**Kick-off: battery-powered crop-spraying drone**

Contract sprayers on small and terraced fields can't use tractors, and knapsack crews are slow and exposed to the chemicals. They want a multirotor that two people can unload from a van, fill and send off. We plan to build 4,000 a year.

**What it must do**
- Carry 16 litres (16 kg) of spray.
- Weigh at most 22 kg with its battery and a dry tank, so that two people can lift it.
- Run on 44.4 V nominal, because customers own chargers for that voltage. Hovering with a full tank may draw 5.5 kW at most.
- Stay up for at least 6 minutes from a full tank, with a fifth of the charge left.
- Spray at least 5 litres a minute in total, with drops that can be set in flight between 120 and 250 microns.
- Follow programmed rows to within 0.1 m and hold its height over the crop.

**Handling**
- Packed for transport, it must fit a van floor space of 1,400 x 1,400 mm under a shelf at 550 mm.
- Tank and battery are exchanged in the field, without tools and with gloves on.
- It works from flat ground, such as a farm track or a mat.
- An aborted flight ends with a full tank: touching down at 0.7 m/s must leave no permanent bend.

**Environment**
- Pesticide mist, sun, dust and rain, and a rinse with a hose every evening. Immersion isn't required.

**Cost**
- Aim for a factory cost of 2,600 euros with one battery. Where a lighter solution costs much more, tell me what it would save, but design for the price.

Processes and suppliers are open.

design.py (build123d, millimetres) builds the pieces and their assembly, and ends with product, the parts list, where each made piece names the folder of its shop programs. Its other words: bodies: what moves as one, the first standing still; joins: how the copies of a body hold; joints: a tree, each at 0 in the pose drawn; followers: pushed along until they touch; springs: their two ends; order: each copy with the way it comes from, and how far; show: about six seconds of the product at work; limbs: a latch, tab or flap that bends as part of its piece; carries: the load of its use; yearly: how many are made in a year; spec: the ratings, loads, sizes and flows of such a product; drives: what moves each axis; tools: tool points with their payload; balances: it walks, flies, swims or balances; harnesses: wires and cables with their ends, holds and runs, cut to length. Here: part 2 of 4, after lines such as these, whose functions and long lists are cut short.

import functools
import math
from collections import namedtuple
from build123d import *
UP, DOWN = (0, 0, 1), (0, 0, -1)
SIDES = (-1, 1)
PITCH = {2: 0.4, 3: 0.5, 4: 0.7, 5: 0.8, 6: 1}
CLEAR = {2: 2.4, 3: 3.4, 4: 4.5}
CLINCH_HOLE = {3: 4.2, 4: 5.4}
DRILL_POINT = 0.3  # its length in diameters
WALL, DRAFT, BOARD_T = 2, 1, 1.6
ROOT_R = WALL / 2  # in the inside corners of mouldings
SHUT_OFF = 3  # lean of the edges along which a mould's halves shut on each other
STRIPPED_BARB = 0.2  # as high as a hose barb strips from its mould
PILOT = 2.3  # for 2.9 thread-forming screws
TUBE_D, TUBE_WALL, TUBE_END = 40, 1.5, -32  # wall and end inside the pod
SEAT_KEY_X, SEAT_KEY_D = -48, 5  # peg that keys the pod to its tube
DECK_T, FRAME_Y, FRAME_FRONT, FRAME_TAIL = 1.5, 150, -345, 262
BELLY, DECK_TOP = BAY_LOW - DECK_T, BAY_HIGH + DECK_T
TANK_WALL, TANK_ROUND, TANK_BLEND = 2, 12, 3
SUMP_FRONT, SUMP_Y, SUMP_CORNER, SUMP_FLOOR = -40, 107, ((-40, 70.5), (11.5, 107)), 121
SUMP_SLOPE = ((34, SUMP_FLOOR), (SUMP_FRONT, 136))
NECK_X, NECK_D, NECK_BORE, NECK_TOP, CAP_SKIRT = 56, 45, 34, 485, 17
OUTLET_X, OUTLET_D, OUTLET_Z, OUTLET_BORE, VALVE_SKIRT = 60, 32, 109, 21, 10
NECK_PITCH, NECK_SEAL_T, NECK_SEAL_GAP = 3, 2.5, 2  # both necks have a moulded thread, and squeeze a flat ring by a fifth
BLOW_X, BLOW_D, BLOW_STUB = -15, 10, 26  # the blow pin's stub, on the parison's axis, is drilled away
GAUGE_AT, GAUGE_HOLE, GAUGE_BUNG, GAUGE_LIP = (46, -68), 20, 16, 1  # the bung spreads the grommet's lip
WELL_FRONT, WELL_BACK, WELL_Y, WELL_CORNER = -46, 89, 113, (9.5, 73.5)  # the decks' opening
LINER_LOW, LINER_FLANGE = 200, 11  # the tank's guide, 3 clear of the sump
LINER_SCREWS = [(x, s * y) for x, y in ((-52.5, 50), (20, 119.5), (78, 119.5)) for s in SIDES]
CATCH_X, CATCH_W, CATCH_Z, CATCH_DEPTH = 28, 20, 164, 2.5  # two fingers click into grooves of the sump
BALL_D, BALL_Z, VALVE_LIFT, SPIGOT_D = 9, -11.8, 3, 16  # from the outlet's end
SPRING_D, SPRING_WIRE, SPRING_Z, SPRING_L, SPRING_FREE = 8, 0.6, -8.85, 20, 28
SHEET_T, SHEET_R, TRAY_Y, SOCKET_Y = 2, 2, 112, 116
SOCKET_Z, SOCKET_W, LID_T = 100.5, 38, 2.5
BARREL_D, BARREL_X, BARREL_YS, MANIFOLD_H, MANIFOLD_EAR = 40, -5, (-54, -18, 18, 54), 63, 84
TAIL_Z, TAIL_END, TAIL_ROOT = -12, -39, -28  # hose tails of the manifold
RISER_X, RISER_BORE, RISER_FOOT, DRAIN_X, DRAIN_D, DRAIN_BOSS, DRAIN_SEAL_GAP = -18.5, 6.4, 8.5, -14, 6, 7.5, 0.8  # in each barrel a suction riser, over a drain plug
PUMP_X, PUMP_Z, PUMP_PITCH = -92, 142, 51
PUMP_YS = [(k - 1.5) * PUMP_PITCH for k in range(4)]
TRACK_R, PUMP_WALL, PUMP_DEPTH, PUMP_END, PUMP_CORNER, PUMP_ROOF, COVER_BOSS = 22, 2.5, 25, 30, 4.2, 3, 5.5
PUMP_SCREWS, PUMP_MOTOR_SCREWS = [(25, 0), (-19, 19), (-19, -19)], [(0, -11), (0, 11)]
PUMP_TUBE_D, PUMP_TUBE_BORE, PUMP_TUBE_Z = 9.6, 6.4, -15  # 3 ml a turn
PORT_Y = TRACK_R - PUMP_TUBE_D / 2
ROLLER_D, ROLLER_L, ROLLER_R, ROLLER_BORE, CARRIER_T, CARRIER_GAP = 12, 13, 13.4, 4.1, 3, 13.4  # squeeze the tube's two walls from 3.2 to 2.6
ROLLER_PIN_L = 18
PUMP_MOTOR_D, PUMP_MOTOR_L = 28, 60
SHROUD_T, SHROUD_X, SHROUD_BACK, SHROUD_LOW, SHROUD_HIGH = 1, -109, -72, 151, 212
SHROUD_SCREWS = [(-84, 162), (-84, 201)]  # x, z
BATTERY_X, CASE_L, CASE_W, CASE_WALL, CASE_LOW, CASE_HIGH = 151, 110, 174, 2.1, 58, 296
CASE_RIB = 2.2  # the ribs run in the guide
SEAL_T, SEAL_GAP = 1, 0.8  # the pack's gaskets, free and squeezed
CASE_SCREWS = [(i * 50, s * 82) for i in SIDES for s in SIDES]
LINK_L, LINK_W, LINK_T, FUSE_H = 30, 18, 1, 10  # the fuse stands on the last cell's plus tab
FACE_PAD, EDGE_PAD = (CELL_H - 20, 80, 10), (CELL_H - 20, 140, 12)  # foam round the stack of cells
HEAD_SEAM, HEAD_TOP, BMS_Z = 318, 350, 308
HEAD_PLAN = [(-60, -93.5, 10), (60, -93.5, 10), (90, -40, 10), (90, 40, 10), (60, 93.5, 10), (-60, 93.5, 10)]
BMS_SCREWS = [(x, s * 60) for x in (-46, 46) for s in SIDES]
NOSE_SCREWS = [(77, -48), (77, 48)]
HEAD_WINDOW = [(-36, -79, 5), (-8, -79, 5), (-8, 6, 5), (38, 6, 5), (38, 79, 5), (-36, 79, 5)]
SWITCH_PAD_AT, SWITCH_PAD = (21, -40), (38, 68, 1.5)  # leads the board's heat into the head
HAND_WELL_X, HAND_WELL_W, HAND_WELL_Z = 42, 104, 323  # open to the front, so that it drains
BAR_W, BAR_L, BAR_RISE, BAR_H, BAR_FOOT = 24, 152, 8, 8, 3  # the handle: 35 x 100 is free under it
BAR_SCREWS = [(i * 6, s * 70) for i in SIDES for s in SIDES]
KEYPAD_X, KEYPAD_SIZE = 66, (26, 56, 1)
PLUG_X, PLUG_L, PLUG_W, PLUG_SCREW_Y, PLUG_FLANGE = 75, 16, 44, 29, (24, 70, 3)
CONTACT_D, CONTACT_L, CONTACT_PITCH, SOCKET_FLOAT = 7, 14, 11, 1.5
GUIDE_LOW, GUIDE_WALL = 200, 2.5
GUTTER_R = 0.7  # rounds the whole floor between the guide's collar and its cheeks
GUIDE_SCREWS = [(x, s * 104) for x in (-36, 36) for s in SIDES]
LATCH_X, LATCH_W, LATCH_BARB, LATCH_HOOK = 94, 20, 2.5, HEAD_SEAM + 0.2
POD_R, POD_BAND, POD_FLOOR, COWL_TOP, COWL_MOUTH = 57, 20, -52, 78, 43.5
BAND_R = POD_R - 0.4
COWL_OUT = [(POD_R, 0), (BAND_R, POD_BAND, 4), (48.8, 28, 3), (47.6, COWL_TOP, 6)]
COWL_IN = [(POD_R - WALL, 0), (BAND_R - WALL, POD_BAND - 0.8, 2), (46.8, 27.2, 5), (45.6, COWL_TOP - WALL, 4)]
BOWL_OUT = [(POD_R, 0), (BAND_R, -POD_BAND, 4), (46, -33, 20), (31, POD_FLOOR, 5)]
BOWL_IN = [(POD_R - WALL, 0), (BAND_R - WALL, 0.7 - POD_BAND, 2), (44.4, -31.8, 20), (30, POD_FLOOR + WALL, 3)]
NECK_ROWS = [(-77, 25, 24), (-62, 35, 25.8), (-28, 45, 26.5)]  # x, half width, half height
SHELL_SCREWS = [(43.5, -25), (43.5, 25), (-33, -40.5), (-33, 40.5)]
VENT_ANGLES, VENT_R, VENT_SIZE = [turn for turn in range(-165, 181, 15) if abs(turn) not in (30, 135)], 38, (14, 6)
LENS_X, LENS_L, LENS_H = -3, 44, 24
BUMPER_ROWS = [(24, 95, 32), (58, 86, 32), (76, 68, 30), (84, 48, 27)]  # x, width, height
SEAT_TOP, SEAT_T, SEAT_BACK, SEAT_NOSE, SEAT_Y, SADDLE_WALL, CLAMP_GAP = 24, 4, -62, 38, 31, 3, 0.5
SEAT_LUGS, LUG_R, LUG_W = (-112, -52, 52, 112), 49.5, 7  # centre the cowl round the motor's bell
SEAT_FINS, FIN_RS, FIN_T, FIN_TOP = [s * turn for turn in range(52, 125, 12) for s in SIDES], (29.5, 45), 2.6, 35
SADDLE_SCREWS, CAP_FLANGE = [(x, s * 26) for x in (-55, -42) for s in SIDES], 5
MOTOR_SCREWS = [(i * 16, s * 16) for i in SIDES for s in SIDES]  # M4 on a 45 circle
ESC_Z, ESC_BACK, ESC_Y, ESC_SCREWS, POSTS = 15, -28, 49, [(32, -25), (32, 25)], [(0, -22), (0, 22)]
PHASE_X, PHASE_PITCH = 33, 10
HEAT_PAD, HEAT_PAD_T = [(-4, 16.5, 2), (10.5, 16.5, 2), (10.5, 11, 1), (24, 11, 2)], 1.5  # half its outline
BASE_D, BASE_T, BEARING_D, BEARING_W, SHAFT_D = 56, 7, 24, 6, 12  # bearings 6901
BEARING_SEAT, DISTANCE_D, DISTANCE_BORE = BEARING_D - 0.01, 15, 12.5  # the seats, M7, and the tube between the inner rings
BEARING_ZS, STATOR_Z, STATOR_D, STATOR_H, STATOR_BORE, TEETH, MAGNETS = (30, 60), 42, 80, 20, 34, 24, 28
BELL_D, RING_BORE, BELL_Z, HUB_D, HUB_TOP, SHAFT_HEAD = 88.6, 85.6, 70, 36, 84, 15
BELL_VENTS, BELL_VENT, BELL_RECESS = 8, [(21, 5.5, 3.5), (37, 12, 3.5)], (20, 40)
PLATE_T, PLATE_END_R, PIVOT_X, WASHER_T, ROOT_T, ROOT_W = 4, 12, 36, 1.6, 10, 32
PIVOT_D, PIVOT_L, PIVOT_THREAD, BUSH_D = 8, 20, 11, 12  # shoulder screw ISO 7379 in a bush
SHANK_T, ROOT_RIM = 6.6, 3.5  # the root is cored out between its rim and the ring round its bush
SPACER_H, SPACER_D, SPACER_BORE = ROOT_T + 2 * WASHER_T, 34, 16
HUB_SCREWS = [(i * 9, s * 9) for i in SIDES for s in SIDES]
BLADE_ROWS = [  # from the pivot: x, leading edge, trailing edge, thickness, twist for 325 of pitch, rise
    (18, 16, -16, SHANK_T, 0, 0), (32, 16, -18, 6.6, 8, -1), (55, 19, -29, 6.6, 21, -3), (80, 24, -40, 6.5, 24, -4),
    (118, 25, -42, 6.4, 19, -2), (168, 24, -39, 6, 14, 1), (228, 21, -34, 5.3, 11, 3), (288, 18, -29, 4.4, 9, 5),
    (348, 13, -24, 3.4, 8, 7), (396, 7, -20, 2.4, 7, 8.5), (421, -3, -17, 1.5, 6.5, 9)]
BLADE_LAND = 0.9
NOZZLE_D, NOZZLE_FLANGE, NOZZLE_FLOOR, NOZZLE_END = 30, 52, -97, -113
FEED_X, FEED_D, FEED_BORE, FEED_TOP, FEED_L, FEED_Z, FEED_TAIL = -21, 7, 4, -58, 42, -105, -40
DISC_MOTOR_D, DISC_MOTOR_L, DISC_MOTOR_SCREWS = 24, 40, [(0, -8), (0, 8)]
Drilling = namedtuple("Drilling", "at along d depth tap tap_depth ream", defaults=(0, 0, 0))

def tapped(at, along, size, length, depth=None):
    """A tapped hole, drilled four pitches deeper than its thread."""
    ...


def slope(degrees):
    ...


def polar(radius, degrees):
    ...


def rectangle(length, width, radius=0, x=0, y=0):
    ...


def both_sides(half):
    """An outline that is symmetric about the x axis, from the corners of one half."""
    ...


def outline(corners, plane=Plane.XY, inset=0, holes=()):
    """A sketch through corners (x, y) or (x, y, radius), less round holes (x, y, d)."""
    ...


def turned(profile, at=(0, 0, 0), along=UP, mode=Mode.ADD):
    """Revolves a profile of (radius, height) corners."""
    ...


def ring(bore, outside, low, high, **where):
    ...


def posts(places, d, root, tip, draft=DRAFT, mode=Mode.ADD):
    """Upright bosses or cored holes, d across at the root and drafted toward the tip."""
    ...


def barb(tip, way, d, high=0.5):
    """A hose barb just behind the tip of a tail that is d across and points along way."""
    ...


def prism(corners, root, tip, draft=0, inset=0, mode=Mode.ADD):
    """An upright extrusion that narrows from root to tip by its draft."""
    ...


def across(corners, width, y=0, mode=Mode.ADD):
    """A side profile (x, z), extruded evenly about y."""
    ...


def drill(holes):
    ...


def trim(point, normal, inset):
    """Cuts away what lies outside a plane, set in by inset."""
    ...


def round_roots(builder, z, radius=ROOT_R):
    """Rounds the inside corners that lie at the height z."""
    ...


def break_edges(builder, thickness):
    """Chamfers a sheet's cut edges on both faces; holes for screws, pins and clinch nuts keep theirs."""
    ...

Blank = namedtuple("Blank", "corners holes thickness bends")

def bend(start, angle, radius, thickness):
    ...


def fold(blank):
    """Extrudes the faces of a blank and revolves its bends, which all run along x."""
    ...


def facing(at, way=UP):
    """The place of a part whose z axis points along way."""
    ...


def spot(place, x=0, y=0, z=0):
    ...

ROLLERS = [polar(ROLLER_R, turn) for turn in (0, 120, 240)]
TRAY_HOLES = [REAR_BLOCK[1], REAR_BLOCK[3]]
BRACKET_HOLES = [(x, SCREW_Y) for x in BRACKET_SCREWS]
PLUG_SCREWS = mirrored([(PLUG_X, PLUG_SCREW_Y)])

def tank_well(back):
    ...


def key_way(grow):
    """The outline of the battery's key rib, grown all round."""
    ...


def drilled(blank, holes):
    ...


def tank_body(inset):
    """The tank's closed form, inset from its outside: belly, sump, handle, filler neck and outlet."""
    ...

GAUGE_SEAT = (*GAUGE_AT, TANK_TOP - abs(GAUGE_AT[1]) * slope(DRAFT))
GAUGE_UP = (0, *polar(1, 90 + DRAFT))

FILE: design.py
SUMP_FALL = (SUMP_SLOPE[1][1] - SUMP_FLOOR) / (SUMP_SLOPE[0][0] - SUMP_FRONT)
BLOW_SEAT, BLOW_OUT = (BLOW_X, 0, SUMP_FLOOR + (SUMP_SLOPE[0][0] - BLOW_X) * SUMP_FALL), tuple(Vector(-SUMP_FALL, 0, -1).normalized())
TANK_HOLES = [Drilling((OUTLET_X, 0, OUTLET_Z), UP, OUTLET_BORE, 11), Drilling((NECK_X, 0, NECK_TOP), DOWN, NECK_BORE, 16),
              Drilling(GAUGE_SEAT, tuple(-v for v in GAUGE_UP), GAUGE_HOLE, 10),
              Drilling(spot(facing(BLOW_SEAT, BLOW_OUT), z=BLOW_STUB), tuple(-v for v in BLOW_OUT), BLOW_D, BLOW_STUB + 8)]


def make_tank():
    with BuildPart() as tank:
        add(tank_body(0))
        add(tank_body(TANK_WALL), mode=Mode.SUBTRACT)
        drill(TANK_HOLES)
    return tank.part


def make_tank_cap():
    """Screws on the filler neck."""
    r, top = NECK_D / 2, NECK_SEAL_GAP + 2.5
    with BuildPart() as cap:
        turned([(0, NECK_SEAL_GAP), (r, NECK_SEAL_GAP), (r + 0.17, 1 - CAP_SKIRT), (r + 0.8, -CAP_SKIRT), (r + 4.5, -CAP_SKIRT), (r + 4.4, 2.5 - CAP_SKIRT),
                (r + 2.8, 2.5 - CAP_SKIRT), (r + 2.4, top, 2), (0, top)])
        posts([polar(r + 2.5, 20 * k) for k in range(18)], 3.2, 2 - CAP_SKIRT, 2, 1.5)
    return cap.part


def make_valve_body():
    """Screws on the outlet; its spigot holds the ball's seat"""
    r, spigot, floor = OUTLET_D / 2, SPIGOT_D / 2, -NECK_SEAL_GAP
    with BuildPart() as body:
        turned([(r + 0.7, VALVE_SKIRT), (r + 2.8, VALVE_SKIRT), (r + 2.5, floor - 2.5, 1), (spigot + 0.05, floor - 2.5), (spigot - 0.1, -17), (spigot - 2.5, -20), (3.2, -20), (3.2, -18),
                (5.6, -15), (5.8, 1), (7.5, 1), (7.5, floor), (r, floor), (r + 0.13, VALVE_SKIRT - 1)])
        posts([polar(r + 2.4, 30 * k) for k in range(12)], 3, VALVE_SKIRT, floor - 1, 1.5)
    return body.part


def neck_seal_sketch(d, bore):
    with BuildSketch() as seal:
        Circle(d / 2 - 0.1)
        Circle(bore / 2, mode=Mode.SUBTRACT)
    return seal.sketch


def cut_sheet(sketch, thickness):
    with BuildPart() as part:
        extrude(sketch, thickness)
    return part.part


def make_cap_seal():
    return cut_sheet(neck_seal_sketch(NECK_D, NECK_BORE), NECK_SEAL_T)


def make_valve_seal():
    return cut_sheet(neck_seal_sketch(OUTLET_D, OUTLET_BORE), NECK_SEAL_T)


LINER_PLAN, LINER_TOP = both_sides(tank_well(WELL_BACK + 20)), DECK_TOP + WALL
CATCH_ROOT = WELL_Y - 0.2 - (DECK_TOP - LINER_LOW) * slope(0.55)


def make_tank_guide():
    """Lines the well: it keeps the tank off the decks' edges, takes its side loads, and walls the bay off from spills."""
    with BuildPart() as guide:
        prism(LINER_PLAN, DECK_TOP, LINER_TOP, inset=-LINER_FLANGE)
        prism(LINER_PLAN, DECK_TOP, LINER_LOW, 0.55, 0.2)
        round_roots(guide, DECK_TOP)
        prism(LINER_PLAN, DECK_TOP, LINER_LOW, 0.55, 0.2 + WALL, Mode.SUBTRACT)
        prism(LINER_PLAN, LINER_TOP, DECK_TOP, 30, 0.2 + WALL - WALL * slope(30), Mode.SUBTRACT)
        trim_liner_ends()
        add([catch_finger(side) for side in SIDES])
        posts(LINER_SCREWS, CLEAR[3], DECK_TOP, LINER_TOP, 0, Mode.SUBTRACT)
    return guide.part


def trim_liner_ends():
    trim((WELL_BACK - 0.5, 0, LINER_TOP), (1, 0, -slope(SHUT_OFF)), 0)


def trim_finger_sides():
    for way in SIDES:
        trim((CATCH_X + way * CATCH_W / 2, 0, LINER_LOW), (way, 0, -slope(SHUT_OFF)), 0)


def catch_finger(side):
    tip = SUMP_Y - CATCH_DEPTH
    corners = [(CATCH_ROOT, LINER_LOW), (CATCH_ROOT - WALL, LINER_LOW), (tip, CATCH_Z), (tip + 1, CATCH_Z - 1), (tip + 1.8, CATCH_Z - 1)]
    with BuildPart() as finger:
        extrude(outline([(side * y, z) for y, z in corners], Plane.YZ.offset(CATCH_X)), CATCH_W, both=True)
        trim_finger_sides()
    return finger.part


def make_valve_spring():
    with BuildPart() as spring:
        ring(SPRING_D - 2 * SPRING_WIRE, SPRING_D, 0, SPRING_L)
    return spring.part


# ---------------------------------------------------------------- Manifold and pumps

def hat_blank(floor_z, wall_y, x0, x1, flange_holes, floor_holes, wall_holes=(), apron=0):
    """A hat-shaped bracket under the belly. Its flat starts as the left flange lies; the apron widens its floor forward."""
    outside = SHEET_R + SHEET_T
    wall, floor = BELLY - floor_z - 2 * outside, 2 * (wall_y - outside)
    bends, v = [], -wall_y - SHEET_R
    for angle, run in ((-90, wall), (90, floor), (90, wall), (-90, 0)):
        bends.append(bend(v, angle, SHEET_R, SHEET_T))
        v += bends[-1].length + run
    middle = bends[2].start - floor / 2
    half = middle + FRAME_Y - 1
    front = [(x0, floor / 2 - 1), (x0 - apron, floor / 2 - 5, 3)] if apron else []
    corners = [(x, middle + y, *rest) for x, y, *rest in both_sides([(x1, half, 4), (x0, half, 4), *front])]
    holes = [(x, middle + side * (middle + y), CLEAR[4]) for x, y in flange_holes for side in SIDES] + [(x, middle + y, d) for x, y, d in floor_holes]
    holes += [(x, middle + side * (floor / 2 + bends[1].length + z - floor_z - outside), CLINCH_HOLE[3]) for x, z in wall_holes for side in SIDES]
    return Blank(corners, holes, SHEET_T, bends)


def pump_tray_blank():
    holes = [(PUMP_X, y, PUMP_MOTOR_D + 1) for y in PUMP_YS] + [(PUMP_X + u, y + v, CLINCH_HOLE[3]) for y in PUMP_YS for u, v in PUMP_SCREWS]
    return hat_blank(PUMP_Z, TRAY_Y, PUMP_X - 12, PUMP_X + 31, TRAY_HOLES, holes, SHROUD_SCREWS, apron=14)


def socket_bracket_blank():
    holes = [(OUTLET_X, 0, SPIGOT_D + 1), *[(OUTLET_X, side * MANIFOLD_EAR, CLINCH_HOLE[4]) for side in SIDES]]
    return hat_blank(SOCKET_Z, SOCKET_Y, OUTLET_X - SOCKET_W / 2, OUTLET_X + SOCKET_W / 2, BRACKET_HOLES, holes)


def pump_shroud_blank():
    """A cover round the pump motors; its flat starts as the left side."""
    outside = SHEET_R + SHROUD_T
    side, front = SHROUD_BACK - SHROUD_X - outside, 2 * (TRAY_Y - SHEET_R)
    first = bend(side, 90, SHEET_R, SHROUD_T)
    second = first._replace(start=side + first.length + front)
    length = second.start + second.length + side
    holes = [(z, v, CLEAR[3]) for x, z in SHROUD_SCREWS for v in (SHROUD_BACK - x, length - SHROUD_BACK + x)]
    return Blank(rectangle(SHROUD_HIGH - SHROUD_LOW, length, 4, (SHROUD_LOW + SHROUD_HIGH) / 2, length / 2), holes, SHROUD_T, [first, second])


SHROUD = Plane(origin=(SHROUD_BACK, -TRAY_Y - SHROUD_T, 0), x_dir=UP, z_dir=(0, 1, 0)).location * Pos(SHROUD_LOW + SHROUD_HIGH, 0) * Rot(0, 0, 180)


def brushed(blank):
    with BuildPart() as sheet:
        fold(blank)
        break_edges(sheet, blank.thickness)
    return sheet.part


def make_pump_shroud():
    return brushed(pump_shroud_blank())


def make_pump_tray():
    return brushed(pump_tray_blank())


def make_socket_bracket():
    return brushed(socket_bracket_blank())


MANIFOLD_FLANGE = rectangle(BARREL_D + 6, 2 * MANIFOLD_EAR + 14, 12, BARREL_X)
MANIFOLD_SCREWS = [(0, side * MANIFOLD_EAR) for side in SIDES]


def manifold_body(inset):
    """Four barrels, one for each pump, on a common gallery."""
    with BuildPart() as body:
        r, floor = BARREL_D / 2 - inset, inset - MANIFOLD_H
        for y in BARREL_YS:
            turned([(0, 0), (r, 0), (r + floor * slope(DRAFT), floor, 6 - inset), (0, floor)], (BARREL_X, y, 0))
        prism(rectangle(28.5, 2 * BARREL_YS[-1], 4), 0, floor + 8, DRAFT, inset)
    return body.part


RISERS, DRAINS = ([(x, y) for y in BARREL_YS] for x in (RISER_X, DRAIN_X))
DRAIN_Z = -MANIFOLD_H - DRAIN_BOSS
DRAIN_CORE = [(0, DRAIN_Z), (2.65, DRAIN_Z), (2.55, WALL - MANIFOLD_H), (2.55 - RISER_FOOT * slope(SHUT_OFF), WALL - MANIFOLD_H + RISER_FOOT), (0, WALL - MANIFOLD_H + RISER_FOOT)]
DRAIN_HOLES = [tapped((x, y, DRAIN_Z), UP, DRAIN_D, DRAIN_BOSS + 6, DRAIN_BOSS + 8.5) for x, y in DRAINS]


TAIL_STEP = [(-90, 0), (TAIL_ROOT, 0), (TAIL_ROOT + TAIL_Z * slope(SHUT_OFF), TAIL_Z), (-90, TAIL_Z)]  # the parting steps down to the tails' axes


def tail_web(y):
    """Ties a hose tail to the flange above it."""
    with BuildPart() as web:
        extrude(outline([(y - 2.4, 0), (y - 2.2, TAIL_Z), (y + 2.2, TAIL_Z), (y + 2.4, 0)], Plane.YZ.offset(TAIL_ROOT - 1)), 5.5, dir=(1, 0, 0))
        across(TAIL_STEP, 10, y, Mode.SUBTRACT)
    return web.part


def manifold_moulding():
    """Each pump draws through a riser from its barrel's floor, so that the manifold is pumped empty and rinsed."""
    floor, r = WALL - MANIFOLD_H, RISER_BORE / 2 + 2.2
    with BuildPart() as risers:
        for x, y in RISERS:
            prism([(x - 2 * r, y - r), (x + r, y - r, 5), (x + r, y + r, 5), (x - 2 * r, y + r)], floor - 0.5, 0, 0.55)
        add(manifold_body(WALL / 2), mode=Mode.INTERSECT)
    with BuildPart() as manifold:
        add(manifold_body(0))
        prism(MANIFOLD_FLANGE, 0, -LID_T)
        posts(DRAINS, 2 * DRAIN_D + 0.4, floor + 1, DRAIN_Z)
        for y in BARREL_YS:  # tails for 6 x 4 suction hose
            ring(0, 4.4, 0, 16, at=(TAIL_END, y, TAIL_Z), along=(1, 0, 0))
            add(tail_web(y))
            barb((TAIL_END, y, TAIL_Z), (-1, 0, 0), 4.4)
        add(manifold_body(WALL), mode=Mode.SUBTRACT)
        add(risers.part)
        posts(RISERS, RISER_BORE, 0, floor + 1, 0.55, Mode.SUBTRACT)
        for y in BARREL_YS:
            turned(DRAIN_CORE, (DRAIN_X, y, 0), mode=Mode.SUBTRACT)  # also opens the riser's foot
            turned([(0, 0), (1.4, 0), (1.22, 19), (0, 19)], (TAIL_END, y, TAIL_Z), (1, 0, 0), Mode.SUBTRACT)
        posts(MANIFOLD_SCREWS, CLEAR[4], 0, -LID_T, 0, Mode.SUBTRACT)
    return manifold.part


def make_manifold():
    """The tap drill cuts to its full depth; its point runs out in the cored hole."""
    return drilled(manifold_moulding(), [hole._replace(depth=hole.depth + DRILL_POINT * hole.d) for hole in DRAIN_HOLES])


WELL_FLOOR = -13.5
PIN_TIP = OUTLET_Z + BALL_Z - BALL_D / 2 - (SOCKET_Z - LID_T)


def make_manifold_lid():
    """The tank's socket: a well with an O-ring seat, and the pin that lifts the valve's ball"""
    r = SPIGOT_D / 2
    with BuildPart() as lid:
        prism(MANIFOLD_FLANGE, 0, LID_T)
        turned([(0, 0), (r + 4.1, 0), (r + 4, -2), (r + 2.4, -3), (r + 2.2, WELL_FLOOR - WALL), (0, WELL_FLOOR - WALL)])
        turned([(0, LID_T), (r + 1.6, LID_T), (r + 1.6, -0.2), (r + 0.3, -0.2), (r + 0.1, WELL_FLOOR), (0, WELL_FLOOR)], mode=Mode.SUBTRACT)
        posts([(0, 0)], 3, WELL_FLOOR, PIN_TIP)
        posts([polar(5.2, 90 * k) for k in range(4)], 4, WELL_FLOOR, WELL_FLOOR - WALL, 0, Mode.SUBTRACT)
        posts(MANIFOLD_SCREWS, CLEAR[4], LID_T, 0, 0, Mode.SUBTRACT)
    return lid.part


def pump_plan(z, inset=0, ears=False):
    r = TRACK_R + PUMP_WALL + 0.1 - inset
    with BuildSketch(Plane.XY.offset(z)) as plan:
        Circle(r)
        Rectangle(PUMP_END - inset, 2 * r, align=(Align.MIN, Align.CENTER))
        fillet(plan.vertices().group_by(Axis.X)[-1], PUMP_CORNER - inset)
        if ears:
            with Locations(*PUMP_SCREWS):
                Circle(3.8)
    return plan.sketch


def pump_notches():
    """Where the tube's two ends are gripped in the end wall."""
    r = PUMP_TUBE_D / 2 - 0.3
    low, high = -PUMP_DEPTH - 1, PUMP_TUBE_Z + r
    mouth, crown = (r + (PUMP_TUBE_Z - z) * slope(SHUT_OFF) for z in (low, high))
    with BuildPart() as notches:
        for y in (-PORT_Y, PORT_Y):
            corners = [(y - mouth, low), (y + mouth, low), (y + crown, high, 4.3), (y - crown, high, 4.3)]
            extrude(outline(corners, Plane.YZ.offset(PUMP_END - 4)), 5)
    return notches.part


def pump_body(inset, roof):
    """The housing's closed form, inset from its outside."""
    with BuildPart() as body:
        extrude(pump_plan(-PUMP_DEPTH, inset), PUMP_DEPTH - roof, taper=0.6)
        fillet(body.edges().group_by(Axis.Z)[-1], 1.5 * PUMP_WALL - inset)
    return body.part


def make_pump_housing():
    with BuildPart() as housing:
        add(pump_body(0, 0))
        add(pump_body(PUMP_WALL, PUMP_ROOF), mode=Mode.SUBTRACT)
        posts(PUMP_SCREWS[1:], 7.6, -PUMP_DEPTH, 0, 0.6)
        posts(PUMP_SCREWS[:1], 7.6, 0, -PUMP_DEPTH, 0.6)
        posts(PUMP_SCREWS, CLEAR[3] + 0.4, -PUMP_DEPTH, 0, 0.6, Mode.SUBTRACT)
        posts(PUMP_MOTOR_SCREWS, CLEAR[3], -PUMP_ROOF, 0, 0, Mode.SUBTRACT)
        posts([(0, 0)], 14.1, -PUMP_ROOF, 0, 0, Mode.SUBTRACT)
        add(pump_notches(), mode=Mode.SUBTRACT)
    return housing.part


def make_pump_cover():
    with BuildPart() as cover:
        extrude(pump_plan(-PUMP_WALL, ears=True), PUMP_WALL)
        for y in (-PORT_Y, PORT_Y):  # tongues that press the tube into its notches
            prism(rectangle(2, 9.2, 0, PUMP_END - 1.5, y), 0, PUMP_DEPTH + PUMP_TUBE_Z - PUMP_TUBE_D / 2 + 0.3, DRAFT)
        posts(PUMP_SCREWS, 7, -PUMP_WALL, -COVER_BOSS)
        posts(PUMP_SCREWS, CLEAR[3], 0, -COVER_BOSS, 0, Mode.SUBTRACT)
    return cover.part


def flatted(d, flat, z):
    """The section of a shaft or bore with one flat, which faces +x."""
    with BuildSketch(Plane.XY.offset(z)) as section:
        Circle(d / 2)
        with Locations((flat, 0)):
            Rectangle(d, d, mode=Mode.SUBTRACT)
    return section.sketch


def make_roller_carrier():
    """One of two like halves, which meet hub to hub at z = 0."""
    with BuildPart() as carrier:
        posts([(0, 0)], 2 * ROLLER_R + 9, CARRIER_GAP / 2, CARRIER_GAP / 2 + CARRIER_T, 0)
        posts([(0, 0)], 11, CARRIER_GAP / 2, 0)
        extrude(flatted(5.96, 5.46, 0), CARRIER_GAP, mode=Mode.SUBTRACT)
        extrude(flatted(6.3, 5.8, 0), CARRIER_GAP / 2 + 0.1, taper=DRAFT, mode=Mode.SUBTRACT)
        posts(ROLLERS, 3.96, 0, ROLLER_PIN_L / 2, 0, Mode.SUBTRACT)  # blind, so that the pins are captive
    return carrier.part


ROLLER_OUT = [(ROLLER_D / 2 - 0.5, -ROLLER_L / 2), (ROLLER_D / 2, 0.5 - ROLLER_L / 2), (ROLLER_D / 2, ROLLER_L / 2 - 0.5), (ROLLER_D / 2 - 0.5, ROLLER_L / 2)]


def make_pump_roller():
    with BuildPart() as roller:
        turned([*ROLLER_OUT, (ROLLER_BORE / 2, ROLLER_L / 2), (ROLLER_BORE / 2, -ROLLER_L / 2)])
    return roller.part


# ---------------------------------------------------------------- Battery

CASE_PLAN = rectangle(CASE_L, CASE_W, 5)
CASE_ENDS = CASE_LOW + SEAL_GAP, CASE_HIGH - SEAL_GAP
CASE_HOLES = [tapped((x, y, z), way, 4, 12) for x, y in CASE_SCREWS for z, way in zip(CASE_ENDS, (UP, DOWN))]


def case_section():
    """A ribbed tube with a screw port in each corner."""
    with BuildSketch() as section:
        add(outline(CASE_PLAN))
        with GridLocations(14, 0, 6, 1):
            RectangleRounded(3, CASE_W + 2 * CASE_RIB, 0.8)
        with GridLocations(0, 14, 1, 10):
            RectangleRounded(CASE_L + 2 * CASE_RIB, 3, 0.8)
        add(outline(key_way(0.5)))
        add(outline(CASE_PLAN, inset=CASE_WALL), mode=Mode.SUBTRACT)
        with Locations(*CASE_SCREWS):
            Circle(4.2)
            Circle((4 - PITCH[4]) / 2, mode=Mode.SUBTRACT)
    return section.sketch


def make_battery_case():
    with BuildPart() as case:
        extrude(Pos(0, 0, CASE_ENDS[0]) * case_section(), CASE_ENDS[1] - CASE_ENDS[0])
        drill(CASE_HOLES)
    return case.part


def make_battery_base():
    """A shoe under the case, whose corners stand up as guards; it stands on runners, whose sloped ends lead it into the guide."""
    plan = rectangle(CASE_L + 4.6, CASE_W + 4.6, 7.3)
    with BuildPart() as base:
        prism(plan, -3, 26, 0.6)
        prism(plan, 26, 0, 0.6, 1.9, Mode.SUBTRACT)
        across([(-40, 0), (40, 0), (44, 27), (-44, 27)], 2 * CASE_W, mode=Mode.SUBTRACT)
        extrude(outline([(-67, 0), (67, 0), (71, 27), (-71, 27)], Plane.YZ), CASE_L, both=True, mode=Mode.SUBTRACT)
        add(base_runners(plan))
        posts(CASE_SCREWS, CLEAR[4], 0, -3, 0, Mode.SUBTRACT)
    return base.part


def base_runners(plan):
    with BuildPart() as runners:
        for side in SIDES:
            prism(rectangle(2, 2 * CASE_W, x=side * 40), -3, -9, DRAFT)
            prism(rectangle(2 * CASE_L, 2, y=side * 70), -3, -9, DRAFT)
        prism(plan, -3, -9, 40, mode=Mode.INTERSECT)
    return runners.part


HEAD_FLOOR, HEAD_SINK = CASE_HIGH + 2, BMS_Z - SWITCH_PAD[2] + 0.2
SINK_PLAN = rectangle(SWITCH_PAD[0] + 2, SWITCH_PAD[1] + 2, 4, *SWITCH_PAD_AT)
HEAD_HOLES = [*[tapped((x, y, BMS_Z), DOWN, 3, 6) for x, y in BMS_SCREWS], *[tapped((x, y, CASE_HIGH), UP, 3, 6) for x, y in PLUG_SCREWS],
              *[tapped((x, y, HEAD_SEAM), DOWN, 4, 10) for x, y in NOSE_SCREWS], *[Drilling((x, y, HEAD_SEAM), DOWN, CLEAR[4], 25) for x, y in CASE_SCREWS]]


def battery_head_casting():
    """Holds plug and board, and gives the heat of the board's switches to the air"""
    with BuildPart() as head:
        prism(HEAD_PLAN, HEAD_SEAM, CASE_HIGH, 2)
        prism(HEAD_PLAN, HEAD_SEAM, HEAD_FLOOR, 2, 2.2, Mode.SUBTRACT)
        prism(rectangle(5, LATCH_W, 0, LATCH_X - 3), HEAD_SEAM, HEAD_SEAM - 3, 2)  # lug for the latch
        prism(SINK_PLAN, HEAD_FLOOR, HEAD_SINK, 3)
        prism(SINK_PLAN, CASE_HIGH, HEAD_SINK - 2.5, 3, 2.5, Mode.SUBTRACT)
        posts(BMS_SCREWS, 7.5, HEAD_FLOOR, BMS_Z, 3)
        posts(PLUG_SCREWS, 7.5, HEAD_FLOOR, BMS_Z - 1.5, 3)
        posts(CASE_SCREWS + NOSE_SCREWS, 9.4, HEAD_FLOOR, HEAD_SEAM, 2)
        for side, screw in zip(SIDES, NOSE_SCREWS):  # webs to the wall
            prism([(*spot(Pos(*screw) * Rot(0, 0, side * 30), x, y)[:2], r) for x, y, r in rectangle(5, 6, 0, 4)], HEAD_FLOOR, HEAD_SEAM, 2)
        for window in (HEAD_WINDOW, rectangle(PLUG_L + 0.6, PLUG_W + 0.6, 2, PLUG_X)):
            prism(window, HEAD_FLOOR, CASE_HIGH, 4, mode=Mode.SUBTRACT)
    return head.part


def make_battery_head():
    return drilled(battery_head_casting(), HEAD_HOLES)


def gasket_sketch(plan, width, screws, hole):
    """A band inside an outline, with an eye round each screw."""
    with BuildSketch() as gasket:
        add(outline(plan))
        add(outline(plan, inset=width), mode=Mode.SUBTRACT)
        with Locations(*screws):
            Circle(hole / 2 + 6.5)
            Circle(hole / 2, mode=Mode.SUBTRACT)
        add(outline(plan), mode=Mode.INTERSECT)
    return gasket.sketch


def case_gasket_sketch():
    return gasket_sketch(CASE_PLAN, 4.5, CASE_SCREWS, CLEAR[4])


def lid_gasket_sketch():
    return gasket_sketch(HEAD_PLAN, 4.5, CASE_SCREWS + NOSE_SCREWS, CLEAR[4])


def plug_gasket_sketch():
    with BuildSketch() as gasket:
        add(outline(rectangle(*PLUG_FLANGE[:2], 5), holes=[(0, y, CLEAR[3]) for _, y in PLUG_SCREWS]))
        RectangleRounded(PLUG_L, PLUG_W, 2, mode=Mode.SUBTRACT)
    return gasket.sketch


def make_case_gasket():
    return cut_sheet(case_gasket_sketch(), SEAL_T)


def make_lid_gasket():
    return cut_sheet(lid_gasket_sketch(), SEAL_T)


def make_plug_gasket():
    return cut_sheet(plug_gasket_sketch(), SEAL_T)


def make_switch_pad():
    return cut_sheet(outline(rectangle(*SWITCH_PAD[:2], 3)), SWITCH_PAD[2])


LID_Z, LID_WALL = HEAD_SEAM + SEAL_GAP, 2.5


def lid_body(inset):
    """The lid's closed form, with the well for a hand."""
    with BuildPart() as body:
        prism(HEAD_PLAN, LID_Z, HEAD_TOP - inset, 2, inset)
        prism(rectangle(2 * CASE_L, HAND_WELL_W, 10, HAND_WELL_X - CASE_L), HEAD_TOP, HAND_WELL_Z - inset, 2, -inset, Mode.SUBTRACT)
        round_roots(body, HAND_WELL_Z - inset, LID_WALL / 2 + inset)
        top, front = body.faces().sort_by(Axis.Z)[-1], body.faces().sort_by(Axis.X)[0]
        fillet([*top.edges(), *front.edges().filter_by_position(Axis.Z, LID_Z + 1, HEAD_TOP).filter_by_position(Axis.Y, -HAND_WELL_W / 2 - 5, HAND_WELL_W / 2 + 5)], 3.5 - inset)
    return body.part


def make_battery_lid():
    screws = CASE_SCREWS + NOSE_SCREWS
    with BuildPart() as panels:  # sunk between the corner guards
        for side in SIDES:
            across([(-38, LID_Z + 6), (38, LID_Z + 6), (44, HEAD_TOP), (-44, HEAD_TOP)], 10, side * HEAD_PLAN[-1][1])
        prism(HEAD_PLAN, LID_Z, HEAD_TOP, 2, 0.6, Mode.SUBTRACT)
    with BuildPart() as lid:
        add(lid_body(0))
        add([lid_body(LID_WALL), panels.part], mode=Mode.SUBTRACT)
        posts(screws, 12, HEAD_TOP - 1, LID_Z, 0.6)
        posts(screws, 8.2, HEAD_TOP + 1, LID_Z + 3, 0.6, Mode.SUBTRACT)
        posts(screws, CLEAR[4], LID_Z + 3, LID_Z, 0, Mode.SUBTRACT)
        posts(BAR_SCREWS, 6.8, HEAD_TOP - 1, HEAD_TOP - 13)
        posts(BAR_SCREWS, PILOT + 0.1, HEAD_TOP, HEAD_TOP - 11, 0.6, Mode.SUBTRACT)
        prism(rectangle(8, 20, 2, KEYPAD_X), HEAD_TOP, HEAD_TOP - LID_WALL, mode=Mode.SUBTRACT)  # for the keypad's lead
    return lid.part


def bar_arch(foot, shoulder, low, high):
    return [(-foot, low), (-shoulder, high, 6), (shoulder, high, 6), (foot, low)]


BAR_UNDER = bar_arch(56, 50, 0, BAR_RISE)


def bar_hollows():
    with BuildPart() as hollows:
        for side in SIDES:
            prism(rectangle(8, 2 * 58, 2, side * 5.2), 0, BAR_RISE + BAR_H, DRAFT)
        extrude(outline(bar_arch(61, 52, 0, BAR_RISE + BAR_H - BAR_FOOT), Plane.YZ), BAR_W, both=True, mode=Mode.INTERSECT)
    return hollows.part


def make_battery_handle():
    over = [(-BAR_L / 2, 0), (-BAR_L / 2, BAR_FOOT), *bar_arch(63, 54, BAR_FOOT, BAR_RISE + BAR_H), (BAR_L / 2, BAR_FOOT), (BAR_L / 2, 0)]
    with BuildPart() as handle:
        extrude(outline([*over, *BAR_UNDER[::-1]], Plane.YZ), BAR_W, both=True)
        prism(rectangle(BAR_W, BAR_L, 5), 0, BAR_RISE + BAR_H, DRAFT, mode=Mode.INTERSECT)
        add(bar_hollows(), mode=Mode.SUBTRACT)
        posts(BAR_SCREWS, CLEAR[3], BAR_FOOT, 0, 0, Mode.SUBTRACT)
    return handle.part


GUIDE_BORE = rectangle(CASE_L + 5.2, CASE_W + 5.2, 7.6)

GUIDE_TOP = DECK_TOP + GUIDE_WALL
LATCH_ROOT_W = LATCH_W + 2
LATCH_WINDOW = rectangle(LATCH_BARB + 3, LATCH_ROOT_W, 0, LATCH_X + 0.4 - (LATCH_BARB + 3) / 2)


def make_battery_guide():
    """A collar through both decks; the battery's head rests on its rim, under the latch."""
    flare = (CASE_HIGH - GUIDE_LOW) * slope(0.55)
    with BuildPart() as collar:
        for end in (GUIDE_LOW, CASE_HIGH):
            prism(GUIDE_BORE, DECK_TOP, end, 0.55, -flare - WALL)
            prism([(x, y, 4) for x, y, _ in key_way(4.6)], DECK_TOP, end, 0.55)
    with BuildPart() as guide:
        add(collar.part)
        prism(rectangle(2 * CASE_L, 2 * CASE_W), DECK_TOP, GUIDE_TOP)
        round_roots(guide, DECK_TOP)
        round_roots(guide, GUIDE_TOP, GUTTER_R)
        prism(both_sides([(-52, 112, 6), (66, 112, 10), (LATCH_X + 6, 44, 6)]), DECK_TOP - WALL, GUIDE_TOP + WALL, mode=Mode.INTERSECT)  # no flange toward the tank
        add(collar.part)
        add([guide_cheek(side) for side in SIDES])
        prism(GUIDE_BORE, CASE_HIGH, GUIDE_LOW, 0.55, -flare, Mode.SUBTRACT)
        prism(key_way(2.7), CASE_HIGH, GUIDE_LOW, 0.55, mode=Mode.SUBTRACT)
        add(latch())
        for window in (LATCH_WINDOW, rectangle(PLUG_L + 2 * SOCKET_FLOAT, PLUG_W + 2 * SOCKET_FLOAT, 2, PLUG_X)):
            prism(window, DECK_TOP, GUIDE_TOP, mode=Mode.SUBTRACT)
        posts(GUIDE_SCREWS, CLEAR[4], DECK_TOP, GUIDE_TOP, 0, Mode.SUBTRACT)
    return guide.part


def guide_cheek(side):
    """Guards the battery's head; its foot lies in the flange."""
    section = [(93, DECK_TOP), (98, DECK_TOP), (98, GUIDE_TOP), (96.6, GUIDE_TOP, GUIDE_WALL / 2), (96.2, HEAD_SEAM), (94.4, HEAD_SEAM), (94, GUIDE_TOP, GUTTER_R), (93, GUIDE_TOP)]
    with BuildPart() as cheek:
        extrude(outline([(side * y, *rest) for y, *rest in section], Plane.YZ.offset(-48)), 116)
        across([(-48, DECK_TOP), (-48, GUIDE_TOP), (-46, HEAD_SEAM - 8), (20, HEAD_SEAM - 2), (68, GUIDE_TOP), (68, DECK_TOP)], 2 * CASE_W, mode=Mode.INTERSECT)
    return cheek.part


def trim_latch_sides():
    for side in SIDES:
        trim((0, side * LATCH_ROOT_W / 2, GUIDE_TOP), (0, side, slope(SHUT_OFF)), 0)


def latch():
    hook, top = LATCH_HOOK, HEAD_SEAM + 14
    foot = [(LATCH_X + 0.4, GUIDE_TOP), (LATCH_X + 0.4, DECK_TOP), (LATCH_X + 5, DECK_TOP), (LATCH_X + 5, GUIDE_TOP), (LATCH_X + 3, GUIDE_TOP, GUIDE_WALL / 2)]
    with BuildPart() as arm:
        across([*foot, (LATCH_X + 2.1, top), (LATCH_X + 0.4, top), (LATCH_X, hook + 7),
                (LATCH_X - LATCH_BARB, hook + 1), (LATCH_X - LATCH_BARB, hook), (LATCH_X, hook)], LATCH_ROOT_W + 2)
        trim_latch_sides()
    return arm.part


def foam_pad(length, width, thickness):
    with BuildPart() as pad:
        prism(rectangle(length, width, 8), 0, thickness)
    return pad.part


def make_cell_face_pad():
    return foam_pad(*FACE_PAD)


def make_cell_edge_pad():
    return foam_pad(*EDGE_PAD)


def make_cell_link():
    with BuildPart() as link:
        prism(rectangle(LINK_L, LINK_W, 2), 0, LINK_T)
    return link.part


# ---------------------------------------------------------------- Motor pod

def pod_body(profile, inset):
    """The closed form of the upper or lower shell: its round body and the neck that runs out to the tube."""
    level = profile[-1][1]
    with BuildPart() as body:
        for k, (x, wide, high) in enumerate(NECK_ROWS):
            with BuildSketch(Plane.YZ.offset(x + inset * (k == 0))):
                Ellipse(high - inset, wide - inset * (0.5 if k == 0 else 1.1), rotation=math.copysign(90, -level))
        loft()
        split(bisect_by=Plane.XY, keep=Keep.TOP if level > 0 else Keep.BOTTOM)
        trim((NECK_ROWS[0][0] + inset + 0.1, 0, 0), (-1, 0, math.copysign(slope(DRAFT), level)), 0)
        turned([(0, 0), *profile, (0, level)])
    return body.part


def lens_window(grow):
    half, high = LENS_L / 2 + grow, LENS_H / 2 + grow
    end = half - high * slope(SHUT_OFF)
    return [(LENS_X + x, z, r) for x, z, r in ((half, 0, 0), (end, high, 2), (-end, high, 2), (-half, 0, 0), (-end, -high, 2), (end, -high, 2))]


def pod_windows():
    """Openings on the shells' seam, for tube, lenses and bumper."""
    with BuildPart() as windows:
        ring(0, TUBE_D + 0.2, NECK_ROWS[0][0] - 2, NECK_ROWS[0][0] + 6, along=(1, 0, 0))
        across(lens_window(0.1), 2 * POD_R + 4)
        x, wide, high = BUMPER_ROWS[0]
        with BuildSketch(Plane.YZ.offset(x)):
            SlotOverall(wide, high)
        extrude(amount=POD_R + 2 - x)
    return windows.part


def shell_bosses(root):
    """Screw bosses: two stand behind the bumper, two run out to the wall"""
    with BuildPart() as bosses:
        posts(SHELL_SCREWS[:2], 6.6, root, 0, 0.6)
        with BuildSketch(Plane.XY.offset(root)):
            for x, y in SHELL_SCREWS[2:]:
                SlotCenterPoint((1.06 * x, 1.06 * y), (x, y), 6.6)
        extrude(amount=-root, taper=0.6)
    return bosses.part


def make_pod_top():
    with BuildPart() as bosses:
        add(shell_bosses(30))
        add(pod_body(midway(COWL_OUT, COWL_IN), WALL / 2), mode=Mode.INTERSECT)
    with BuildPart() as shell:
        add(pod_body(COWL_OUT, 0))
        add(pod_body(COWL_IN, WALL), mode=Mode.SUBTRACT)
        add(pod_windows(), mode=Mode.SUBTRACT)
        posts([(0, 0)], 2 * COWL_MOUTH, COWL_TOP - 4, COWL_TOP, 0, Mode.SUBTRACT)
        add(bosses.part)
        posts(SHELL_SCREWS, PILOT + 0.1, 0, 12, 0.6, Mode.SUBTRACT)
    return shell.part


def midway(outer, inner):
    return [tuple((a + b) / 2 for a, b in zip(p, q)) for p, q in zip(outer, inner)]


SHELL_SEAT = -22  # under the heads of the shell screws


def pod_vents():
    with BuildPart() as vents:
        with BuildSketch(Plane.XY.offset(POD_FLOOR)):
            with Locations(*[Rot(0, 0, turn) * Pos(VENT_R, 0) for turn in VENT_ANGLES]):
                SlotOverall(*VENT_SIZE)
        extrude(amount=24, taper=DRAFT)
    return vents.part


def make_pod_bottom():
    with BuildPart() as bosses:
        posts(SHELL_SCREWS, 9.6, -40, SHELL_SEAT + WALL, 0.6)
        add(shell_bosses(SHELL_SEAT))
        add(pod_body(midway(BOWL_OUT, BOWL_IN), WALL / 2), mode=Mode.INTERSECT)
    with BuildPart() as shell:
        add(pod_body(BOWL_OUT, 0))
        add(pod_body(BOWL_IN, WALL), mode=Mode.SUBTRACT)
        add([pod_windows(), pod_vents()], mode=Mode.SUBTRACT)
        add(bosses.part)
        posts(SHELL_SCREWS, 6.4, -40, SHELL_SEAT, 0.6, Mode.SUBTRACT)
        posts(SHELL_SCREWS, 3.6, SHELL_SEAT, 0, 0.6, Mode.SUBTRACT)
        for places, d in ((POSTS, CLEAR[3]), ([(0, 0)], 14), ([(FEED_X, 0)], 8)):
            posts(places, d, POD_FLOOR, POD_FLOOR + WALL, 0, Mode.SUBTRACT)
    return shell.part


def band(inside, outside):
    """The profile of a ring that follows the shells' band, measured in from its outer face."""
    return [(POD_R - outside, 0), (BAND_R - outside, POD_BAND), (BAND_R - inside, POD_BAND), (POD_R - inside, 0), (BAND_R - inside, -POD_BAND), (BAND_R - outside, -POD_BAND)]


def make_lens():
    with BuildPart() as rim:
        across(rectangle(LENS_L - 2, LENS_H + 5, 2, LENS_X), POD_R, POD_R / 2 + 5)
        turned(band(WALL + 1.2, WALL + 0.03), mode=Mode.INTERSECT)
    with BuildPart() as lens:
        extrude(outline(lens_window(0.1), Plane.XZ.offset(-44)), -16, taper=DRAFT)
        turned(band(WALL + 1.2, -0.6), mode=Mode.INTERSECT)
        add(rim.part)
    return lens.part


def bumper_body(inset):
    with BuildPart() as body:
        for x, wide, high in BUMPER_ROWS:
            with BuildSketch(Plane.YZ.offset(x - inset * (x == BUMPER_ROWS[-1][0]))):
                SlotOverall(wide - 2.4 * inset, high - 2 * inset)
        loft(ruled=True)
    return body.part


def make_bumper():
    with BuildPart() as rim:
        extrude(outline(rectangle(76, 37, 6), Plane.YZ), POD_R)
        turned(band(WALL + 1.5, WALL), mode=Mode.INTERSECT)
    with BuildPart() as bumper:
        add(bumper_body(0))
        turned([(0, -POD_BAND), *band(WALL + 1.5, 0)[4:1:-1], (0, POD_BAND)], mode=Mode.SUBTRACT)
        add(rim.part)
        add(bumper_body(3), mode=Mode.SUBTRACT)
        with BuildSketch(Plane.YZ.offset(BUMPER_ROWS[-1][0])):
            SlotOverall(36, 13)
        extrude(amount=-1.2, mode=Mode.SUBTRACT)
    return bumper.part


SEAT_UNDERSIDE = [(SEAT_BACK - 2, CLAMP_GAP), (TUBE_END, CLAMP_GAP), (TUBE_END + 1, SEAT_TOP - SEAT_T), (SEAT_NOSE + 2, SEAT_TOP - SEAT_T)]
SEAT_HOLES = [*[tapped((x, y, CLAMP_GAP), UP, 4, 8) for x, y in SADDLE_SCREWS],
              *[tapped((x, y, ESC_Z + BOARD_T), UP, 3, 9) for x, y in POSTS + ESC_SCREWS],
              *[Drilling((x, y, SEAT_TOP - SEAT_T), UP, CLEAR[4], SEAT_T + 2) for x, y in MOTOR_SCREWS]]


def motor_seat_casting():
    """A saddle on the tube, with a table for the motor above and the controller below"""
    plan = both_sides([(SEAT_BACK, SEAT_Y, 6), (SEAT_NOSE, SEAT_Y, 6)])
    with BuildPart() as seat:
        ring(0, TUBE_D + 2 * SADDLE_WALL, SEAT_BACK - 1, TUBE_END - 1, along=(1, 0, 0))
        trim((0, 0, 2), DOWN, 0)
        across([*SEAT_UNDERSIDE, (SEAT_NOSE + 2, SEAT_TOP), (TUBE_END - 3.5, SEAT_TOP, 0.6), (TUBE_END - 4.5, 6.5), (SEAT_BACK - 2, 6.5)], 2 * SEAT_Y + 2)
        prism(plan, 0, SEAT_TOP + 1, 2, mode=Mode.INTERSECT)
        for turn in SEAT_LUGS:
            prism([(*spot(Rot(0, 0, turn), x, y)[:2], r) for x, y, r in rectangle(22, LUG_W, 2, LUG_R - 11)], SEAT_TOP - SEAT_T, SEAT_TOP, 2)
        for side in SIDES:
            prism(rectangle(44, 12, 5, 0, side * (SEAT_Y - 1)), SEAT_TOP - SEAT_T, SEAT_TOP, 2)
        fin = extrude(outline(rectangle(FIN_RS[1] - FIN_RS[0], FIN_T, 1, sum(FIN_RS) / 2), Plane.XY.offset(SEAT_TOP - SEAT_T)), FIN_TOP - SEAT_TOP + SEAT_T, taper=2, mode=Mode.PRIVATE)
        with Locations(*[Rot(0, 0, turn) for turn in SEAT_FINS]):  # in the air that the motor draws
            add(fin)
        prism(rectangle(20, 2 * PHASE_PITCH + 12, 2, PHASE_X + 5), SEAT_TOP, SEAT_TOP - SEAT_T, 3, mode=Mode.SUBTRACT)  # notch for the motor's leads
        ring(0, TUBE_D, SEAT_BACK - 2, TUBE_END + 1, along=(1, 0, 0), mode=Mode.SUBTRACT)
        posts(POSTS + ESC_SCREWS, 7.5, SEAT_TOP - SEAT_T, ESC_Z + BOARD_T, 3)
        prism(both_sides(HEAT_PAD), SEAT_TOP - SEAT_T, ESC_Z + BOARD_T + HEAT_PAD_T - 0.2, 3, -0.3)
        ring(BEARING_D - 5, BEARING_D - 0.3, SEAT_TOP, SEAT_TOP + 1.5)  # pilot for the motor
    return seat.part


def make_motor_seat():
    return drilled(motor_seat_casting(), SEAT_HOLES)


def make_seat_cap():
    plan = rectangle(TUBE_END - SEAT_BACK, 2 * SEAT_Y, 6, (SEAT_BACK + TUBE_END) / 2)
    with BuildPart() as cap:
        prism(plan, -CLAMP_GAP, -CLAMP_GAP - CAP_FLANGE, inset=-1)
        ring(0, TUBE_D + 2 * SADDLE_WALL, SEAT_BACK - 1, TUBE_END + 1, along=(1, 0, 0))
        prism(plan, -CLAMP_GAP, -SEAT_TOP, 2, mode=Mode.INTERSECT)
        ring(0, TUBE_D, SEAT_BACK - 1, TUBE_END + 1, along=(1, 0, 0), mode=Mode.SUBTRACT)
        posts([(SEAT_KEY_X, 0)], SEAT_KEY_D, -TUBE_D / 2 - 1, 2 - TUBE_D / 2, 3)
        posts(SADDLE_SCREWS, CLEAR[4] + 0.5, -CLAMP_GAP, -CLAMP_GAP - CAP_FLANGE, 3, Mode.SUBTRACT)
    return cap.part


def make_heat_pad():
    return cut_sheet(outline(both_sides(HEAT_PAD)), HEAT_PAD_T)


# ---------------------------------------------------------------- Motor and propeller

TOWER_TOP = BEARING_ZS[1] + BEARING_W
BASE_OUT = [(BASE_D / 2 - 0.5, SEAT_TOP), (BASE_D / 2, SEAT_TOP + 0.5), (BASE_D / 2, SEAT_TOP + BASE_T), (19, SEAT_TOP + BASE_T), (19, STATOR_Z),
            (STATOR_BORE / 2 - 0.02, STATOR_Z), (STATOR_BORE / 2 - 0.02, TOWER_TOP - 1), (STATOR_BORE / 2 - 1, TOWER_TOP)]
BASE_IN = [(BEARING_D / 2 + 0.4, TOWER_TOP), (BEARING_SEAT / 2, TOWER_TOP - 0.4), (BEARING_SEAT / 2, BEARING_ZS[1]), (10.5, BEARING_ZS[1]),
           (10.5, BEARING_ZS[0] + BEARING_W), (BEARING_SEAT / 2, BEARING_ZS[0] + BEARING_W), (BEARING_SEAT / 2, SEAT_TOP + 0.4), (BEARING_D / 2 + 0.4, SEAT_TOP)]
BASE_HOLES = [tapped((x, y, SEAT_TOP), UP, 4, BASE_T + 2) for x, y in MOTOR_SCREWS]


def make_motor_base():
    with BuildPart() as base:
        turned(BASE_OUT + BASE_IN)
        drill(BASE_HOLES)
    return base.part


BELL_SPIGOT = RING_BORE / 2 - 0.02
BELL_UNDER = [(7.6, TOWER_TOP), (7.8, TOWER_TOP + 1)]
BELL_RIM = [(BELL_SPIGOT - 0.3, TOWER_TOP + 1), (BELL_SPIGOT, TOWER_TOP + 1.3), (BELL_SPIGOT, BELL_Z), (BELL_D / 2, BELL_Z)]
BELL_TOP = [(BELL_D / 2, BELL_Z + 1.5), (BELL_D / 2 - 1.5, BELL_Z + 3), (HUB_D / 2, BELL_Z + 3), (HUB_D / 2, HUB_TOP - 0.5), (HUB_D / 2 - 0.5, HUB_TOP)]
BELL_IN = [(SHAFT_D / 2 + 0.6, HUB_TOP), (SHAFT_D / 2, HUB_TOP - 0.6), (SHAFT_D / 2, TOWER_TOP)]
BELL_HOLES = [tapped((x, y, HUB_TOP), DOWN, 4, 10) for x, y in HUB_SCREWS]


def make_motor_bell():
    with BuildPart() as bell:
        turned(BELL_UNDER + BELL_RIM + BELL_TOP + BELL_IN)
        ring(*[2 * r for r in BELL_RECESS], TOWER_TOP, BELL_Z, mode=Mode.SUBTRACT)
        vent = extrude(outline(both_sides(BELL_VENT), Plane.XY.offset(BELL_Z)), HUB_TOP - BELL_Z, mode=Mode.PRIVATE)
        with PolarLocations(0, BELL_VENTS):
            add(vent, mode=Mode.SUBTRACT)
        drill(BELL_HOLES)
    return bell.part


SHAFT_END = BEARING_ZS[0] + 0.2
JOURNAL, SHAFT_PRESS = SHAFT_D / 2, (SHAFT_D + 0.04) / 2
SHAFT_OUT = [(JOURNAL - 0.5, SHAFT_END), (JOURNAL, SHAFT_END + 0.5), (JOURNAL, TOWER_TOP + 1), (SHAFT_PRESS, TOWER_TOP + 2), (SHAFT_PRESS, HUB_TOP),
             (SHAFT_HEAD / 2 - 0.02, HUB_TOP), (SHAFT_HEAD / 2 - 0.02, HUB_TOP + PLATE_T - 1), (SHAFT_HEAD / 2 - 0.5, HUB_TOP + PLATE_T - 0.5)]
SHAFT_HOLE = tapped((0, 0, SHAFT_END), UP, 5, 11, 15)


def make_motor_shaft():
    """Its head takes the lift from the bell and centres the propeller"""
    with BuildPart() as shaft:
        turned([(0, SHAFT_END), *SHAFT_OUT, (0, SHAFT_OUT[-1][1])])
        drill([SHAFT_HOLE])
    return shaft.part


DISTANCE_L = BEARING_ZS[1] - BEARING_ZS[0] - BEARING_W


def make_bearing_spacer():
    """Takes the retainer screw's pull from one inner ring to the other, past the balls"""
    with BuildPart() as spacer:
        ring(DISTANCE_BORE, DISTANCE_D, 0, DISTANCE_L)
    return spacer.part


def hub_holes(depth):
    return [Drilling((x, y, 0), UP, CLEAR[4], depth + 2) for x, y in HUB_SCREWS]


PLATE_HOLES = [*hub_holes(PLATE_T), Drilling((0, 0, 0), UP, SHAFT_HEAD - 0.3, PLATE_T + 7, ream=SHAFT_HEAD),
               *[Drilling((side * PIVOT_X, 0, 0), UP, PIVOT_D - 0.2, PLATE_T + 5, ream=PIVOT_D) for side in SIDES]]


def clamp_plate_sketch():
    lean = math.degrees(math.acos((HUB_D / 2 - PLATE_END_R) / PIVOT_X))
    (x0, y0), (x1, y1) = polar(HUB_D / 2, lean), polar(PLATE_END_R, lean)
    with BuildSketch() as plate:
        with BuildLine():
            for side in SIDES:
                ThreePointArc((-x0, side * y0), (0, side * HUB_D / 2), (x0, side * y0))
                ThreePointArc((side * (PIVOT_X + x1), y1), (side * (PIVOT_X + PLATE_END_R), 0), (side * (PIVOT_X + x1), -y1))
                for edge in SIDES:
                    Line((side * x0, edge * y0), (side * (PIVOT_X + x1), edge * y1))
        make_face()
    return plate.sketch


def make_clamp_plate():
    with BuildPart() as plate:
        extrude(clamp_plate_sketch(), PLATE_T)
        drill(PLATE_HOLES)
    return plate.part


def make_clamp_spacer():
    with BuildPart() as spacer:
        ring(SPACER_BORE, SPACER_D, 0, SPACER_H)
        drill(hub_holes(SPACER_H))
    return spacer.part


AEROFOIL = [(0, 0), (0.05, 0.5), (0.15, 0.86), (0.32, 1), (0.55, 0.83), (0.8, 0.42), (1, 0)]  # share of the chord, share of the thickness


def blade_root():
    end, face, web = BLADE_ROWS[0][0], ROOT_T / 2, SHANK_T / 2
    with BuildPart() as root:
        for width, eye, low, high, mode in ((ROOT_W, BUSH_D, 0, face, Mode.ADD), (ROOT_W - 2 * ROOT_RIM, BUSH_D + 2 * ROOT_RIM, web, face, Mode.SUBTRACT)):
            with BuildSketch(Plane.XY.offset(low)):
                Circle(width / 2)
                Rectangle(end, width, align=(Align.MIN, Align.CENTER))
                Circle(eye / 2, mode=Mode.SUBTRACT)
            extrude(amount=high - low, mode=mode)
        across([(BUSH_D / 2, face), (end - 1, web), (end, web), (end, face)], 2 * ROOT_W, mode=Mode.SUBTRACT)
        mirror(about=Plane.XY)
    return root.part


def blade(hand):
    with BuildPart() as part:
        for x, lead, trail, thickness, twist, rise in BLADE_ROWS:
            land = {BLADE_ROWS[0][0]: SHANK_T, BLADE_ROWS[1][0]: 4.5, BLADE_ROWS[2][0]: 2}.get(x, BLADE_LAND)
            faces = []
            for way, share in ((1, 0.8), (-1, 0.2)):
                chord = [(lead + (trail - lead) * along, land / 2 + (thickness - land) * share * full) for along, full in AEROFOIL]
                faces.append([(hand * y, rise + (y - (lead + trail) / 2) * slope(twist) + way * half) for y, half in chord])
            with BuildSketch(Plane.YZ.offset(x)):
                with BuildLine():
                    upper, lower = faces
                    Spline(upper)
                    Line(upper[-1], lower[-1])
                    Spline(lower[::-1])
                    Line(lower[0], upper[0])
                make_face()
        loft()
        add(blade_root())
    return part.part


BUSH_PRESS = (BUSH_D + 0.08) / 2
BUSH_OUT = [(BUSH_PRESS - 0.4, ROOT_T / 2), (BUSH_PRESS, ROOT_T / 2 - 0.6), (BUSH_PRESS, 0.4 - ROOT_T / 2), (BUSH_PRESS - 0.4, -ROOT_T / 2)]


def make_blade_bush():
    """Spreads the blade's pull over its eye"""
    with BuildPart() as bush:
        turned([*BUSH_OUT, (PIVOT_D / 2, -ROOT_T / 2), (PIVOT_D / 2, ROOT_T / 2)])
    return bush.part


def make_clockwise_blade():
    return blade(-1)


def make_anticlockwise_blade():
    return blade(1)


# ---------------------------------------------------------------- Atomiser

DISC_MOTOR_Z = NOZZLE_FLOOR + 3
MOTOR_SEAL_Z = DISC_MOTOR_Z - 1.15  # groove for a 20 x 1.5 ring, round the shaft and both screws


def make_atomiser_housing():
    """The motor's cup; its flange passes the liquid from the arm's hose to the feed tube."""
    r, under = NOZZLE_D / 2, POD_FLOOR - 3
    with BuildPart() as housing:
        turned([(NOZZLE_FLANGE / 2, POD_FLOOR), (NOZZLE_FLANGE / 2 - 0.05, under), (r + 1.8, under, 1.5), (r + 1.5, -66), (r + 0.4, -67, ROOT_R), (r, NOZZLE_FLOOR + 1.5),
                (r - WALL, NOZZLE_FLOOR + 1.5), (r - WALL, NOZZLE_FLOOR), (2.3, NOZZLE_FLOOR), (2.3, DISC_MOTOR_Z), (10, DISC_MOTOR_Z),
                (10, MOTOR_SEAL_Z, 0.4), (DISC_MOTOR_D / 2 + 0.1, MOTOR_SEAL_Z, 0.6), (r - 1.2, POD_FLOOR)])
        for turn in (0, 50, 130, 230, 310):  # gussets
            with Locations(Rot(0, 0, turn)):
                add(gusset(r, under))
        posts(POSTS, CLEAR[3], POD_FLOOR, under, 0, Mode.SUBTRACT)
        posts(DISC_MOTOR_SCREWS, CLEAR[2], DISC_MOTOR_Z, NOZZLE_FLOOR, 0, Mode.SUBTRACT)
        posts([(FEED_X, 0)], 5, POD_FLOOR, FEED_TAIL)
        posts([(FEED_X, 0)], FEED_D, under, FEED_TOP)
        posts([(FEED_X, 0)], FEED_BORE + 0.4, FEED_TOP, FEED_TOP - 8, 0.6)
        barb((FEED_X, 0, FEED_TAIL), UP, 4.7, STRIPPED_BARB)
        barb((FEED_X, 0, FEED_TOP - 8), DOWN, 4.3, STRIPPED_BARB)
        posts([(FEED_X, 0)], 2.6, FEED_TAIL, POD_FLOOR - 1, 0.6, Mode.SUBTRACT)
        posts([(FEED_X, 0)], 2.6, FEED_TOP - 8, POD_FLOOR - 1, 0.6, Mode.SUBTRACT)
    return housing.part


def gusset(r, under):
    with BuildPart() as rib:
        prism(rectangle(9, 1.8, 0, r + 4.5), under, under - 10, DRAFT)
        trim((r + 9, 0, under - 1), (1, 0, -0.8), 0)
    return rib.part


FOOT_HOLES = [Drilling((-NOZZLE_D / 2, 0, FEED_Z), (1, 0, 0), 4.2, 5)]
